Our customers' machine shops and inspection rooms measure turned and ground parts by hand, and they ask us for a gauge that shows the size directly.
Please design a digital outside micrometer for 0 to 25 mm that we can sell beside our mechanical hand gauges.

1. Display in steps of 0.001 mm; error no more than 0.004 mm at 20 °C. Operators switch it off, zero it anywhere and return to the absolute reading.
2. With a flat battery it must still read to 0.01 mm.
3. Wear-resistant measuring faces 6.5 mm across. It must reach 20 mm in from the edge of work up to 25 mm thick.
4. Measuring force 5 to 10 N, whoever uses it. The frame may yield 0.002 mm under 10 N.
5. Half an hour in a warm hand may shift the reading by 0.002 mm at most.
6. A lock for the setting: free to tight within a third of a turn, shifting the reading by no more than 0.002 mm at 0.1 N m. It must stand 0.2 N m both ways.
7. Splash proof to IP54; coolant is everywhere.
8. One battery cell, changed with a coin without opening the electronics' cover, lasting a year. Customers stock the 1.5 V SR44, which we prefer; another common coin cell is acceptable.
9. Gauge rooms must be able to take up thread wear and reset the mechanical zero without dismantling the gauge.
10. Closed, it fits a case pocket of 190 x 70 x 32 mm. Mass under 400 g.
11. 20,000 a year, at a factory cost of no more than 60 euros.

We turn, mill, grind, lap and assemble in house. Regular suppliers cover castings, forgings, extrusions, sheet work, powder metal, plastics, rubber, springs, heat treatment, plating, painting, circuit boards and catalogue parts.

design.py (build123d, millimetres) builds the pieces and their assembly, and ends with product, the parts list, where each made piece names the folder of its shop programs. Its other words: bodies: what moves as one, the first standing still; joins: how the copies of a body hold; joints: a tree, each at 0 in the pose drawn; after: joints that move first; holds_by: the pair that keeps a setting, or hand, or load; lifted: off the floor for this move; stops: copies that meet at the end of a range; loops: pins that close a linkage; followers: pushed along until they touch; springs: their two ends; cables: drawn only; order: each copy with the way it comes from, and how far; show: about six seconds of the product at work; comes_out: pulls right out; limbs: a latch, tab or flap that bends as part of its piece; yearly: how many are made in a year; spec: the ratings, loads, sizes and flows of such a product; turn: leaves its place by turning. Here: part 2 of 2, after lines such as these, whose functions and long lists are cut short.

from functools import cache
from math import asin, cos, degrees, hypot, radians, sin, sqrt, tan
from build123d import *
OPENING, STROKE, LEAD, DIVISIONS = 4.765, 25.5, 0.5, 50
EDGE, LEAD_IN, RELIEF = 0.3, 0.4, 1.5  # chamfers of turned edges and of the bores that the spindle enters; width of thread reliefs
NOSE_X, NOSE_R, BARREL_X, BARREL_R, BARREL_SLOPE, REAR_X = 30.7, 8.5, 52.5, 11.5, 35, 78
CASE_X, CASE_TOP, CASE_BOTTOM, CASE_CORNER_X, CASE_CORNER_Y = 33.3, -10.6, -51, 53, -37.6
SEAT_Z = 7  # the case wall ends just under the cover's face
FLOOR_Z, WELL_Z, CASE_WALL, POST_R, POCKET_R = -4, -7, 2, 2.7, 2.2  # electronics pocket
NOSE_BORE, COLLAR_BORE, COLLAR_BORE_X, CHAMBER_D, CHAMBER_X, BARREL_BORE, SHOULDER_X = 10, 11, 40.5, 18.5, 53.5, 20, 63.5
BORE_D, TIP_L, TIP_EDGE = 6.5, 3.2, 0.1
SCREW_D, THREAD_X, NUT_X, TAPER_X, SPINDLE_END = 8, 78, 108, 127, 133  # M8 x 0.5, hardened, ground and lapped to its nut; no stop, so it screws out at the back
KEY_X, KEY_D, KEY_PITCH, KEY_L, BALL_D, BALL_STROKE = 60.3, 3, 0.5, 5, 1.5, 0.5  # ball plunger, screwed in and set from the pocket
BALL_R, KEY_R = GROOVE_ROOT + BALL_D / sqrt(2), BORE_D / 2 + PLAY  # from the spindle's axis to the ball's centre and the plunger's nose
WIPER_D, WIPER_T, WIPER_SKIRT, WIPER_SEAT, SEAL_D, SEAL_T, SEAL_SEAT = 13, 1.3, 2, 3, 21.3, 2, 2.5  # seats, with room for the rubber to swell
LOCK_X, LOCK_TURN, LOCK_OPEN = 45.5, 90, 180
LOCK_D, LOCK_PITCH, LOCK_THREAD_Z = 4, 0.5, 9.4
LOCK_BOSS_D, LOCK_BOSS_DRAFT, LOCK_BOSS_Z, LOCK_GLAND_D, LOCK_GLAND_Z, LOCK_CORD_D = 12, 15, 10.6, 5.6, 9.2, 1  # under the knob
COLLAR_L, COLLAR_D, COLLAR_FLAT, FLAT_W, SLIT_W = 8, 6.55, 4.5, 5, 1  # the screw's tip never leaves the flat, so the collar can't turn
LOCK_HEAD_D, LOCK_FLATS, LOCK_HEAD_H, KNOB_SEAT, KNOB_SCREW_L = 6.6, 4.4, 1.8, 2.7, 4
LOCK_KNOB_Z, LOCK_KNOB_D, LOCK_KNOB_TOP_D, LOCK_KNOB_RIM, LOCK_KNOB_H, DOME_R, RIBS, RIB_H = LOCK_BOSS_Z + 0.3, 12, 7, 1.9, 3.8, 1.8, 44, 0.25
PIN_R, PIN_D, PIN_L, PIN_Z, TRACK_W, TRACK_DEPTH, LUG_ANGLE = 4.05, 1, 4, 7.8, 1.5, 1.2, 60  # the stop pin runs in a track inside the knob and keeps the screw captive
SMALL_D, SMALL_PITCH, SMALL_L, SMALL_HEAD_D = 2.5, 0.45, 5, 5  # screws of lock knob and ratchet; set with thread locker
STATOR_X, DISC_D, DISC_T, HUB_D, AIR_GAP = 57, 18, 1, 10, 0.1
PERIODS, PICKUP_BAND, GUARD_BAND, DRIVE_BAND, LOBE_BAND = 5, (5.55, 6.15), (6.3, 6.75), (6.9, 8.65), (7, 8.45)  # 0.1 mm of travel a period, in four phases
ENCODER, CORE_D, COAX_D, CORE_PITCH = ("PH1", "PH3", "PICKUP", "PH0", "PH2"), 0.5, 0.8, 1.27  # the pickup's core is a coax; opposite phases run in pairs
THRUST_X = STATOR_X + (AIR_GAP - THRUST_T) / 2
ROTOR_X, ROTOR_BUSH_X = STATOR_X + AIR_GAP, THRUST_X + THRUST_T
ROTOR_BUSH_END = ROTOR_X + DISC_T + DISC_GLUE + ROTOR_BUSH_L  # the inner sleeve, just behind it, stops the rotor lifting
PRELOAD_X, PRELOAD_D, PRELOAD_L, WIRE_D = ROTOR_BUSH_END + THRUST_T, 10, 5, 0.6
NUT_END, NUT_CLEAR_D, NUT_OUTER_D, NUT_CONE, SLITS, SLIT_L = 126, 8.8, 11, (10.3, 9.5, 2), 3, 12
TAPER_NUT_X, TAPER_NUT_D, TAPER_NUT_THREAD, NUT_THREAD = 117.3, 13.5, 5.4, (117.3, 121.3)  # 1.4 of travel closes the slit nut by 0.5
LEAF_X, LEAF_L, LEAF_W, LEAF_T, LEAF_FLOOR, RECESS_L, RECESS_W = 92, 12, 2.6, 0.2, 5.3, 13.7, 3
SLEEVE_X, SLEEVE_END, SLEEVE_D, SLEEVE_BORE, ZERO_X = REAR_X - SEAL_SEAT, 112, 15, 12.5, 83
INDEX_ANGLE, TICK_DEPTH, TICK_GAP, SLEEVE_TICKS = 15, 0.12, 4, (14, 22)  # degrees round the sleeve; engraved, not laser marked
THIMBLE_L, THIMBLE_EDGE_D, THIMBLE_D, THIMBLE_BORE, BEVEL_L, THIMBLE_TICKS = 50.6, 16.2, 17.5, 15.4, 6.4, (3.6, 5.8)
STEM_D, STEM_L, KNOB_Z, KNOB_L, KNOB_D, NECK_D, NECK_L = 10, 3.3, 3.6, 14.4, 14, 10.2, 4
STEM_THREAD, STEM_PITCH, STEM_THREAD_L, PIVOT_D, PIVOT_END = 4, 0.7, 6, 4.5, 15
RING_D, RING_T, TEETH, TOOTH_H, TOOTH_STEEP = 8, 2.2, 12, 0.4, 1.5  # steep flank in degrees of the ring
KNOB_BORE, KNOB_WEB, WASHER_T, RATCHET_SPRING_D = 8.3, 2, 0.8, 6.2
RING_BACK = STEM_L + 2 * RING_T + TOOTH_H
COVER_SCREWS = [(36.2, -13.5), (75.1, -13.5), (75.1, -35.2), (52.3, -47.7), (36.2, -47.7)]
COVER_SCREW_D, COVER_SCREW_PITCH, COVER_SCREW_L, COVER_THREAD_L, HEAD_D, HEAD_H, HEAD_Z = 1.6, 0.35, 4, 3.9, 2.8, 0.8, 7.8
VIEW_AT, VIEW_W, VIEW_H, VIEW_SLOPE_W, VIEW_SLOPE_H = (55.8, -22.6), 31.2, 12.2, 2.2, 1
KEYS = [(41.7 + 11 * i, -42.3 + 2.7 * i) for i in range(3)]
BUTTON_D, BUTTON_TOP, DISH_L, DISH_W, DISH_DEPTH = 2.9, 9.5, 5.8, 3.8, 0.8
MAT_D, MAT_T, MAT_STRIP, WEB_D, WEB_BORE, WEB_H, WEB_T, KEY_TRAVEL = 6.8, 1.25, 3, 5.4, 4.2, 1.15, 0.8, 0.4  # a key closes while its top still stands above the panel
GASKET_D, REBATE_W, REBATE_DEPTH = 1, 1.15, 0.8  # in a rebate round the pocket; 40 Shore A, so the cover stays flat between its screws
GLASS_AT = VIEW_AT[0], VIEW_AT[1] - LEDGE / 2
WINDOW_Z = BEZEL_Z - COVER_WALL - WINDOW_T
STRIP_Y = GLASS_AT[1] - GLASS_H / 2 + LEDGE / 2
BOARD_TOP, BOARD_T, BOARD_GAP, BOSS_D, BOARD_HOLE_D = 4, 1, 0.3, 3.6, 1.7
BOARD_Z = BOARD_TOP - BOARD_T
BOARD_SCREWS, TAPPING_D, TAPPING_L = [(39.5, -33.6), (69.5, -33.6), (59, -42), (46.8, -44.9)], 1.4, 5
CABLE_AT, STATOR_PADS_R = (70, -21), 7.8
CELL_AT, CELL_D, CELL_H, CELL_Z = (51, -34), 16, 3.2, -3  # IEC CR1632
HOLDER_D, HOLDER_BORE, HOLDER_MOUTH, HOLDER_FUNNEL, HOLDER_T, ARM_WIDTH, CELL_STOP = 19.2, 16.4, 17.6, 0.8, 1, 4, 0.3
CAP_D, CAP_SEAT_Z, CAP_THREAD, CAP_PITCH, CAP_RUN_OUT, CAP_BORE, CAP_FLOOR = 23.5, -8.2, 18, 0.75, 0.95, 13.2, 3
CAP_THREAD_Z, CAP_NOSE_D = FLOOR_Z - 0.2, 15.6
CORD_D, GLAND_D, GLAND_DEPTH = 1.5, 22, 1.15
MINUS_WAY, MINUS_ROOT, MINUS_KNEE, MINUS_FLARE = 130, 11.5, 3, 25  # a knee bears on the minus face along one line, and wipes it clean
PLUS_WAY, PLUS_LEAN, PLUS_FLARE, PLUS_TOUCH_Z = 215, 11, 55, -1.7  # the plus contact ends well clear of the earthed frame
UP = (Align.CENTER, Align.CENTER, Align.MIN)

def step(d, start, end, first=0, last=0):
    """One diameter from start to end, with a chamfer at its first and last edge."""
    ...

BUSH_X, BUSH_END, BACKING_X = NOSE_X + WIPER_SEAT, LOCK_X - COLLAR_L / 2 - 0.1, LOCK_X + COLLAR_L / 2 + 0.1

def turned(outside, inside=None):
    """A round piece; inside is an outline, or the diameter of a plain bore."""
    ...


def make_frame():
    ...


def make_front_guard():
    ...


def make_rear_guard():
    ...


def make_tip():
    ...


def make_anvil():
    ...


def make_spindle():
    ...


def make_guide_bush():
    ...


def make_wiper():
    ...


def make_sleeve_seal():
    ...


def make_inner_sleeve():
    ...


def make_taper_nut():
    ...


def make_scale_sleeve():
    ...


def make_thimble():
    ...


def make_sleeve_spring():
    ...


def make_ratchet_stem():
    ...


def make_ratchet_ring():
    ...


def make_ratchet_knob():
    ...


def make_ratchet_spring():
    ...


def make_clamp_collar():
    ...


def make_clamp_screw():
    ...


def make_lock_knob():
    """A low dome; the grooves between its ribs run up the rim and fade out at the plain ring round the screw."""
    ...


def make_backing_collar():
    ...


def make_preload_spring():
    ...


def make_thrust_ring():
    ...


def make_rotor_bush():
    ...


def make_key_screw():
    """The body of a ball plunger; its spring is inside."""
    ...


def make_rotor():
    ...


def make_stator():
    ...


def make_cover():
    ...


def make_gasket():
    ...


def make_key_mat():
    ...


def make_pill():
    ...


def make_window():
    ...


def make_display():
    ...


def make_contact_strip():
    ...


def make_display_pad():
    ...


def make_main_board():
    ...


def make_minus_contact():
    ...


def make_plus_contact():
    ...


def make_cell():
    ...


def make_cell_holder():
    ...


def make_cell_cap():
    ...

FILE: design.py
# Standard parts
def pan_screw(d, length, head_d, head_h):
    with BuildPart() as p:
        Cylinder(head_d / 2, head_h, align=UP)
        fillet(p.edges().sort_by(Axis.Z)[-1], 0.55 * head_h)
        add(turned(step(d, -length, 0, 0.12 * d)))
        for turn in 0, 90:
            with BuildSketch(Plane.XZ.rotated((0, 0, turn))):
                Polygon((-0.3 * head_d, head_h), (-0.1 * head_d, 0.25 * head_h), (0.1 * head_d, 0.25 * head_h), (0.3 * head_d, head_h), align=None)
            extrude(amount=0.07 * head_d, both=True, mode=Mode.SUBTRACT)
    return p.part

def on_axis(x, turn=0, flip=False):
    """The place of a round piece on the spindle's axis: its z along +x (or -x), its x upward and then turned toward the viewer."""
    return Pos(x, 0, BARREL_R) * Rot(X=turn) * Location(Plane((0, 0, 0), x_dir=(0, 0, 1), z_dir=(-1 if flip else 1, 0, 0)))


def in_frame(x=0, y=0, z=0):
    return Pos(x, y, z + BARREL_R)


RATCHET_X = ZERO_X + THIMBLE_L + OPENING
TURNED, UNSCREWED = 360 * OPENING / LEAD, NUT_END - THREAD_X + 3 * LEAD

if __name__ == "__main__":
    tip, ring, thrust_ring, pill = make_tip(), make_ratchet_ring(), make_thrust_ring(), make_pill()
    knob_screw, ratchet_screw = (pan_screw(SMALL_D, length, SMALL_HEAD_D, 2.1) for length in (KNOB_SCREW_L, SMALL_L))
    cover_screw, board_screw = pan_screw(COVER_SCREW_D, COVER_SCREW_L, HEAD_D, HEAD_H), pan_screw(TAPPING_D, TAPPING_L, 2.7, 1.15)
    assembly = Compound(children=[
        in_frame() * make_frame(),  # Frame-1

        in_frame() * make_front_guard(),  # Front guard-1
        in_frame() * make_rear_guard(),  # Rear guard-1
        on_axis(-TIP_L, flip=True) * make_anvil(),  # Anvil-1
        on_axis(0, flip=True) * tip,  # Carbide tip-1
        on_axis(OPENING) * tip,  # Carbide tip-2
        on_axis(OPENING + TIP_L, 90) * make_spindle(),  # Spindle-1
        on_axis(NOSE_X - WIPER_T) * make_wiper(),  # Wiper-1
        on_axis(NOSE_X) * make_guide_bush(),  # Guide bush-1
        on_axis(LOCK_X - COLLAR_L / 2) * make_clamp_collar(),  # Clamp collar-1
        in_frame(LOCK_X, 0, COLLAR_FLAT) * make_clamp_screw(),  # Clamp screw-1
        in_frame(LOCK_X, 0, LOCK_BOSS_Z - 0.6) * Torus((LOCK_D + LOCK_CORD_D) / 2, LOCK_CORD_D / 2),  # Lock O-ring-1
        in_frame(LOCK_X, 0, LOCK_KNOB_Z) * make_lock_knob(),  # Lock knob-1
        in_frame(LOCK_X, 0, LOCK_KNOB_Z + KNOB_SEAT) * Rot(Z=25) * knob_screw,  # Knob screw-1
        in_frame(LOCK_X + PIN_R, 0, PIN_Z) * turned(step(PIN_D, 0, PIN_L, 0.1, 0.1), PIN_D - 0.4),  # Stop pin-1
        on_axis(BACKING_X) * make_backing_collar(),  # Backing collar-1
        on_axis(STATOR_X - DISC_T, 90) * make_stator(),  # Stator-1
        on_axis(THRUST_X) * thrust_ring,  # Thrust ring-1
        on_axis(ROTOR_X + DISC_T, flip=True) * make_rotor(),  # Rotor-1
        on_axis(ROTOR_BUSH_X, 90) * make_rotor_bush(),  # Rotor bush-1
        in_frame(KEY_X, -KEY_R) * Rot(X=90) * make_key_screw(),  # Key screw-1
        in_frame(KEY_X, -BALL_R) * Sphere(BALL_D / 2),  # Key ball-1
        on_axis(ROTOR_BUSH_END) * thrust_ring,  # Thrust ring-2
        on_axis(PRELOAD_X) * make_preload_spring(),  # Preload spring-1
        on_axis(SHOULDER_X) * make_inner_sleeve(),  # Inner sleeve-1
        in_frame(LEAF_X, 0, LEAF_FLOOR) * make_sleeve_spring(),  # Sleeve spring-1
        on_axis(SLEEVE_X, -INDEX_ANGLE) * make_scale_sleeve(),  # Scale sleeve-1
        on_axis(TAPER_NUT_X) * make_taper_nut(),  # Taper nut-1
        on_axis(REAR_X + SEAL_T, flip=True) * make_sleeve_seal(),  # Sleeve seal-1
        on_axis(ZERO_X + OPENING, TURNED - INDEX_ANGLE) * make_thimble(),  # Thimble-1
        on_axis(RATCHET_X) * make_ratchet_stem(),  # Ratchet stem-1
        on_axis(RATCHET_X + STEM_L) * ring,  # Ratchet ring-1
        on_axis(RATCHET_X + RING_BACK, TOOTH_STEEP, flip=True) * ring,  # Ratchet ring-2
        on_axis(RATCHET_X + KNOB_Z) * make_ratchet_knob(),  # Ratchet knob-1
        on_axis(RATCHET_X + RING_BACK + KNOB_WEB) * make_ratchet_spring(),  # Ratchet spring-1
        on_axis(RATCHET_X + PIVOT_END) * turned(step(8, 0, WASHER_T), 2.7),  # Ratchet washer-1
        on_axis(RATCHET_X + PIVOT_END + WASHER_T) * ratchet_screw,  # Ratchet screw-1
        in_frame() * make_cover(),  # Cover-1
        in_frame(z=SEAT_Z - REBATE_DEPTH / 2) * make_gasket(),  # Gasket-1
        *[in_frame(*at, HEAD_Z) * Rot(Z=30) * cover_screw for at in COVER_SCREWS],  # Cover screw
        in_frame(*GLASS_AT, WINDOW_Z) * make_window(),  # Window-1
        in_frame(*GLASS_AT, WINDOW_Z) * make_display(),  # Display-1
        in_frame(GLASS_AT[0], STRIP_Y, BOARD_TOP) * make_contact_strip(),  # Contact strip-1
        in_frame(GLASS_AT[0], VIEW_AT[1] + 4, BOARD_TOP) * make_display_pad(),  # Display pad-1
        in_frame(z=BOARD_TOP) * make_key_mat(),  # Key mat-1
        *[in_frame(*at, BOARD_TOP + KEY_TRAVEL) * pill for at in KEYS],  # Carbon pill
        in_frame(z=BOARD_Z) * make_main_board(),  # Main board-1
        in_frame() * make_cell_holder(),  # Cell holder-1
        *[in_frame(*at, BOARD_Z - HOLDER_T) * Rot(X=180) * board_screw for at in BOARD_SCREWS],  # Board screw
        in_frame(*CELL_AT, BOARD_Z) * Rot(Z=MINUS_WAY) * make_minus_contact(),  # Minus contact-1
        in_frame(*CELL_AT, BOARD_Z) * Rot(Z=PLUS_WAY) * make_plus_contact(),  # Plus contact-1
        in_frame(*CELL_AT, CELL_Z) * make_cell(),  # Cell-1
        in_frame(*CELL_AT, -BARREL_R) * make_cell_cap(),  # Cell cap-1
        in_frame(*CELL_AT, CAP_SEAT_Z + GLAND_DEPTH / 2) * Torus((CAP_THREAD + CORD_D) / 2, CORD_D / 2),  # Cap O-ring-1
    ])


def made(material, finish, **more):
    return {"material": material, "finish": finish, **more}


def male(d, pitch, start, end):
    return {"male": True, "d": d, "pitch": pitch, "from": [0, 0, start], "to": [0, 0, end]}


def female(d, pitch, start, end):
    return {"male": False, "d": d, "pitch": pitch, "from": start if isinstance(start, list) else [0, 0, start], "to": end if isinstance(end, list) else [0, 0, end]}


def put(name, way, travel):
    return {"put": name if isinstance(name, list) else [name], "from": way, "travel": travel}


STEEL, BRASS, SLATE, SATIN = "free-cutting steel 11SMnPb30", "brass C360", "#4e546a plastic", "satin chrome"
MADE = {
    "Frame": made("steel C45", "#939c9e paint", threads=[female(LOCK_D, LOCK_PITCH, [LOCK_X, 0, LOCK_GLAND_Z], [LOCK_X, 0, COLLAR_BORE / 2]),
                                                         female(CAP_THREAD, CAP_PITCH, [*CELL_AT, CAP_SEAT_Z + GLAND_DEPTH], [*CELL_AT, FLOOR_Z])]),
    "Front guard": made("ABS", SLATE), "Rear guard": made("ABS", SLATE),
    "Anvil": made("bearing steel 100Cr6", "steel"),
    "Spindle": made("bearing steel 100Cr6", "steel", threads=[male(SCREW_D, LEAD, THREAD_X - TIP_L, TAPER_X - TIP_L - 0.7),
                                                              female(STEM_THREAD, STEM_PITCH, SPINDLE_END - TIP_L, SPINDLE_END - TIP_L - STEM_THREAD_L - 1)]),
    "Wiper": made("rubber NBR", "black rubber"), "Sleeve seal": made("rubber NBR", "black rubber"), "Gasket": made("rubber NBR", "black rubber"),
    "Guide bush": made(BRASS, "brass"), "Clamp collar": made(BRASS, "brass"), "Backing collar": made(BRASS, "brass"), "Rotor bush": made(BRASS, "brass"),
    "Clamp screw": made(STEEL, "blackened steel", threads=[male(LOCK_D, LOCK_PITCH, 0, LOCK_THREAD_Z - COLLAR_FLAT)]),
    "Lock knob": made("zinc ZP5", SATIN),
    "Preload spring": made("spring steel", "steel"), "Ratchet spring": made("spring steel", "steel"), "Sleeve spring": made("spring steel", "steel", flexible=True),
    "Thrust ring": made("acetal (POM)", "white plastic"),
    "Rotor": made("FR4", "green"), "Stator": made("FR4", "green"), "Main board": made("FR4", "green"),
    "Inner sleeve": made(STEEL, "steel", threads=[female(SCREW_D, LEAD, NUT_END - SHOULDER_X, NUT_X - SHOULDER_X),
                                                  male(NUT_OUTER_D, LEAD, *(x - SHOULDER_X for x in NUT_THREAD))]),
    "Taper nut": made(BRASS, "brass", threads=[female(NUT_OUTER_D, LEAD, 0, TAPER_NUT_THREAD)]),
    "Scale sleeve": made(STEEL, SATIN), "Thimble": made(STEEL, SATIN), "Ratchet knob": made(STEEL, SATIN),
    "Ratchet stem": made(STEEL, SATIN, threads=[male(STEM_THREAD, STEM_PITCH, -STEM_THREAD_L, -RELIEF)]),
    "Ratchet ring": made("sintered steel", "steel"),
    "Cover": made("ABS", "#565c74 plastic"), "Window": made("acrylic", "clear"), "Key mat": made("silicone", "#9db6f2 rubber"),
    "Minus contact": made("phosphor bronze", "nickel", flexible=True), "Plus contact": made("phosphor bronze", "nickel", flexible=True),
    "Cell cap": made("ABS", SLATE, threads=[male(CAP_THREAD, CAP_PITCH, CAP_SEAT_Z + CAP_RUN_OUT + BARREL_R, CAP_THREAD_Z + BARREL_R)]),
    "Cell holder": made("ABS", SLATE),
}
PLUNGER = {"bought": "ball spring plunger M3x5, ball 1.5, 2 N, with locking patch", "material": "steel"}
BOUGHT = {
    "Carbide tip": {"bought": "tungsten carbide disc 6.5 x 3.2, grade K10", "material": "tungsten carbide", "finish": "#55534e metal", "grams": 1.6},
    "Knob screw": {"bought": "ISO7045 M2.5x4", "finish": "nickel"},
    "Ratchet screw": {"bought": "ISO7045 M2.5x5"},
    "Ratchet washer": {"bought": "wide washer DIN 9021 M2.5", "material": "steel", "finish": "zinc steel"},
    "Key screw": {**PLUNGER, "finish": "blackened steel", "threads": [male(KEY_D, KEY_PITCH, 0, KEY_L)]},
    "Key ball": {**PLUNGER, "finish": "steel"},
    "Cover screw": {"bought": "small-head precision pan screw M1.6x4, head 2.8 x 0.8", "material": "steel", "finish": "blackened steel",
                    "threads": [male(COVER_SCREW_D, COVER_SCREW_PITCH, 0, -COVER_SCREW_L)]},
    "Board screw": {"bought": "TAPPING 1.4x5"},
    "Display": {"bought": "reflective LCD glass, 6 digits, 33 x 15.6", "material": "glass", "finish": "#aabfae plastic", "grams": 2.4},
    "Contact strip": {"bought": "elastomer LCD connector 33 x 2.4 x 1.4", "material": "silicone", "finish": "pink rubber"},
    "Display pad": {"bought": "adhesive foam pad 28 x 3 x 1.5", "material": "foam", "finish": "black foam"},
    "Carbon pill": {"bought": "conductive carbon pill for keypads 2.5 x 0.4", "material": "silicone", "finish": "black rubber"},
    "Cell": {"bought": "coin cell CR1632 3 V 130 mAh", "material": "steel", "finish": "nickel", "grams": 1.8},
    "Cap O-ring": {"bought": "ORING 18x1.5"},
    "Lock O-ring": {"bought": "ORING 4x1"},
    "Stop pin": {"bought": "spring pin ISO 8752 1x4", "material": "spring steel", "finish": "blackened steel"},
}
X, BACK, Z, UNDER = [1, 0, 0], [-1, 0, 0], [0, 0, 1], [0, 0, -1]
AXIS = [0, 0, BARREL_R]
FREE = {"lock": LOCK_TURN}
KEY_ARM = 40
KEY_PRESS = degrees(KEY_TRAVEL / KEY_ARM)

product = {
    "name": "Digital outside micrometer 0-25 mm",
    "yearly": 20000,
    "pieces": {**{name: {"folder": name.lower().replace(" ", "_"), **piece} for name, piece in MADE.items()}, **BOUGHT},
    "bodies": {
        "frame": ["Frame-1"],
        "spindle": ["Spindle-1", "Carbide tip-2", "Thimble-1", "Ratchet stem-1", "Ratchet ring-1", "Ratchet washer-1", "Ratchet screw-1"],
        "ratchet": ["Ratchet knob-1", "Ratchet ring-2"],
        "rotor": ["Rotor bush-1", "Rotor-1", "Key screw-1"],
        "key ball": ["Key ball-1"],
        "lock": ["Clamp screw-1", "Lock O-ring-1", "Lock knob-1", "Knob screw-1"],
        "sleeve": ["Scale sleeve-1"],
        "cap": ["Cell cap-1", "Cap O-ring-1"],
    },
    "joins": [
        ["Front guard-1", "Frame-1", "glue"], ["Rear guard-1", "Frame-1", "glue"],
        ["Carbide tip-1", "Anvil-1", "braze"], ["Carbide tip-2", "Spindle-1", "braze"],  # on a disc of foil, before the steel is hardened and ground
        ["Anvil-1", "Frame-1", "press"], ["Guide bush-1", "Frame-1", "press"],
        ["Backing collar-1", "Frame-1", "press"], ["Inner sleeve-1", "Frame-1", "press"], ["Stop pin-1", "Frame-1", "press"],
        ["Wiper-1", "Frame-1", "press"], ["Sleeve seal-1", "Frame-1", "press"],
        ["Ratchet ring-1", "Ratchet stem-1", "press"], ["Ratchet ring-2", "Ratchet knob-1", "press"],
        ["Rotor-1", "Rotor bush-1", "glue"], ["Stator-1", "Backing collar-1", "glue"], ["Window-1", "Cover-1", "glue"], ["Display pad-1", "Display-1", "glue"],
        ["Minus contact-1", "Main board-1", "solder"], ["Plus contact-1", "Main board-1", "solder"],
        *[["Key mat-1", f"Carbon pill-{k + 1}", "overmould"] for k in range(len(KEYS))],
    ],
    "joints": [
        {"name": "lock", "type": "screw", "on": "frame", "moves": "lock", "at": [LOCK_X, 0, BARREL_R], "axis": Z, "pitch": LOCK_PITCH,
         "range": [0, LOCK_OPEN]},  # at 0 the screw meets the collar; 65 degrees more squeeze it onto the spindle
        {"name": "spindle", "type": "screw", "on": "frame", "moves": "spindle", "at": AXIS, "axis": X, "pitch": LEAD,
         "range": [-TURNED, 360 * UNSCREWED / LEAD - TURNED], "comes_out": True, "after": FREE},  # it measures over the stroke; beyond that it uncovers the taper nut and comes out
        {"name": "key", "type": "slide", "on": "spindle", "moves": "rotor", "at": [KEY_X, 0, BARREL_R], "axis": X, "range": [OPENING - UNSCREWED, OPENING]},
        {"name": "ball", "type": "slide", "on": "rotor", "moves": "key ball", "at": [KEY_X, -BALL_R, BARREL_R], "axis": [0, -1, 0],
         "range": [KEY_R + BALL_D / 2 - BALL_STROKE - BALL_R, KEY_R + BALL_D / 2 - BALL_R]},
        {"name": "ratchet", "type": "turn-slide", "on": "spindle", "moves": "ratchet", "at": [RATCHET_X, 0, BARREL_R], "axis": X,
         "range": {"slide": [0, TOOTH_H + 0.1], "turn": [-360, 0]}},  # it clicks on without end, and can be pulled until its spring is solid
        {"name": "zero", "type": "hinge", "on": "frame", "moves": "sleeve", "at": AXIS, "axis": X, "holds_by": ["Sleeve seal-1", "Scale sleeve-1"]},  # the sleeve spring adds a little friction and takes up the play
        {"name": "cap", "type": "screw", "on": "frame", "moves": "cap", "at": [*CELL_AT, 0], "axis": UNDER, "pitch": CAP_PITCH,
         "range": [0, 360 * (CAP_THREAD_Z - CAP_SEAT_Z) / CAP_PITCH], "comes_out": True, "lifted": True},
    ],
    "limbs": [{"name": name, "of": "Key mat-1", "box": [[x - BUTTON_D / 2, y - BUTTON_D / 2, KEY_TRAVEL], [x + BUTTON_D / 2, y + BUTTON_D / 2, BUTTON_TOP]],
               "at": [x - KEY_ARM, y, MAT_T], "axis": [0, 1, 0], "range": [0, KEY_PRESS], "with": [f"Carbon pill-{k + 1}"]}
              for k, (name, (x, y)) in enumerate(zip(("power key", "set key", "mode key"), KEYS))],
    "loops": [{"between": ["rotor", "frame"], "at": [STATOR_X, 0, BARREL_R], "axis": X}],
    "followers": [{"joint": "ratchet.slide", "between": ["Ratchet ring-2", "Ratchet ring-1"], "toward": -1},
                  {"joint": "ball", "between": ["Key ball-1", "Spindle-1"], "toward": -1}],
    "stops": [{"joint": "spindle", "at": -TURNED, "between": ["Carbide tip-2", "Carbide tip-1"]},
              {"joint": "lock", "at": 0, "between": ["Clamp screw-1", "Clamp collar-1"]},
              {"joint": "lock", "at": LOCK_OPEN, "between": ["Lock knob-1", "Stop pin-1"]},
              {"joint": "cap", "at": 0, "between": ["Cell cap-1", "Frame-1"]}],
    "springs": [{"copy": "Ratchet spring-1", "from": ["ratchet", [RATCHET_X + RING_BACK + KNOB_WEB, 0, BARREL_R]], "to": ["spindle", [RATCHET_X + PIVOT_END, 0, BARREL_R]]}],
    "cables": [{"d": CORE_D if k else COAX_D, "finish": "#c07a20 plastic" if k else "black plastic", "through": [  # with a loop in the well, so the cover can be lifted
        ["frame", [STATOR_X - DISC_T, -STATOR_PADS_R * cos(turn), BARREL_R - STATOR_PADS_R * sin(turn)], [-1, -1, 0]],
        ["frame", [CHAMBER_X + 1.3, CASE_TOP - 2, BARREL_R - COAX_D * k], [0, -1, 0]],
        ["frame", [CABLE_AT[0] - 3, CABLE_AT[1] + 2 - COAX_D * k, BARREL_R + FLOOR_Z], X],
        ["frame", [CABLE_AT[0] + 3.5, CABLE_AT[1] - CORE_PITCH * k, BARREL_R - 1], Z],
        ["frame", [CABLE_AT[0], CABLE_AT[1] - CORE_PITCH * (k + (k > 0) - (k < 0)), BARREL_R + BOARD_Z], [-1, 0, 0.3]]]} for k in range(-2, 3) for turn in [radians(90 / PERIODS * k)]],

    "order": [
        {"group": "anvil", "steps": [{"put": ["Anvil-1"]}, put("Carbide tip-1", X, 5)]},
        {"group": "spindle", "steps": [{"put": ["Spindle-1"]}, put("Carbide tip-2", BACK, 5)]},
        {"put": ["Frame-1"]}, {"put": ["@anvil"], "path": [[6, 0, 0], [0, 0, 10]]}, put("Guide bush-1", X, 50), put("Clamp collar-1", X, 40),
        {"group": "lock", "steps": [{"put": ["Clamp screw-1"]}, put("Lock O-ring-1", UNDER, 7)]}, put("@lock", Z, 8), put("Stop pin-1", Z, 6), put("Lock knob-1", Z, 5), put("Knob screw-1", Z, 8),
        {"group": "stator", "steps": [{"put": ["Backing collar-1"]}, put("Stator-1", X, 5)]}, put("@stator", X, 30),  # its cable goes ahead of it, out through the undercut
        {"group": "rotor", "steps": [{"put": ["Rotor bush-1"]}, put("Rotor-1", BACK, 5)]},
        put("Thrust ring-1", X, 25), put("@rotor", X, 25), put("Thrust ring-2", X, 20), put("Preload spring-1", X, 20), put("Inner sleeve-1", X, 20),  # on a pilot rod
        put("Sleeve spring-1", Z, 5), put("Scale sleeve-1", X, 52), put("Sleeve seal-1", X, 52), put("Taper nut-1", X, 10),
        put("@spindle", X, 125), {"put": ["Key screw-1", "Key ball-1"], "path": [[0, -12, 0], [0, 0, 15]]}, {"put": ["Wiper-1"], "path": [[-30, 0, 0], [0, 0, 15]]},
        put("Thimble-1", X, 52),
        {"group": "knob", "steps": [{"put": ["Ratchet knob-1"]}, put("Ratchet ring-2", BACK, 6)]},
        {"group": "ratchet", "steps": [{"put": ["Ratchet stem-1"]}, put("Ratchet ring-1", X, 13), put("@knob", X, 13),
                                       put("Ratchet spring-1", X, 10), put("Ratchet washer-1", X, 5), put("Ratchet screw-1", X, 10)]},
        put("@ratchet", X, 10),
        {"group": "board", "steps": [{"put": ["Main board-1"]}, put(["Minus contact-1", "Plus contact-1"], UNDER, 5)]},
        {"group": "mat", "steps": [{"put": ["Key mat-1"]}, put([f"Carbon pill-{k + 1}" for k in range(len(KEYS))], UNDER, 3)]},
        {"group": "cover", "steps": [{"put": ["Cover-1"]}, put("Window-1", UNDER, 6), put("Display-1", UNDER, 6), put(["Contact strip-1", "Display pad-1", "Gasket-1"], UNDER, 8),
                                     put("@mat", UNDER, 8), put("@board", UNDER, 6), put("Cell holder-1", UNDER, 9), put([f"Board screw-{k + 1}" for k in range(4)], UNDER, 6)]},
        put("@cover", Z, 15), put([f"Cover screw-{k + 1}" for k in range(5)], Z, 9),
        put("Cell-1", UNDER, 12), {"group": "cap", "steps": [{"put": ["Cell cap-1"]}, put("Cap O-ring-1", Z, 6)]}, put("@cap", UNDER, 12),
        put("Front guard-1", Z, 8), put("Rear guard-1", UNDER, 8),
    ],
    "spec": {"size": [177, 62.5, None], "grams": 360, "volts": 3, "ip": 54,
             "work": [{"drive": "spindle", "by": "finger", "out": "key", "travel": STROKE, "newtons": 10}],
             "loads": [{"on": "Carbide tip-1", "newtons": 10, "way": BACK, "at": AXIS}, {"joint": "spindle", "newton_metres": 0.5}, {"joint": "lock", "newton_metres": 0.25}]},
    "show": [{"move": FREE, "seconds": 0.6}, {"move": {"spindle": 360 * 20 / LEAD - TURNED}, "seconds": 2}, {"move": {"spindle": -TURNED}, "seconds": 2.2},
             {"move": {"ratchet.turn": -90}, "seconds": 0.8},
             {"move": {"set key": KEY_PRESS}, "seconds": 0.2}, {"move": {"set key": 0}, "seconds": 0.2}, {"move": {"lock": 0}, "seconds": 0.5}],
}
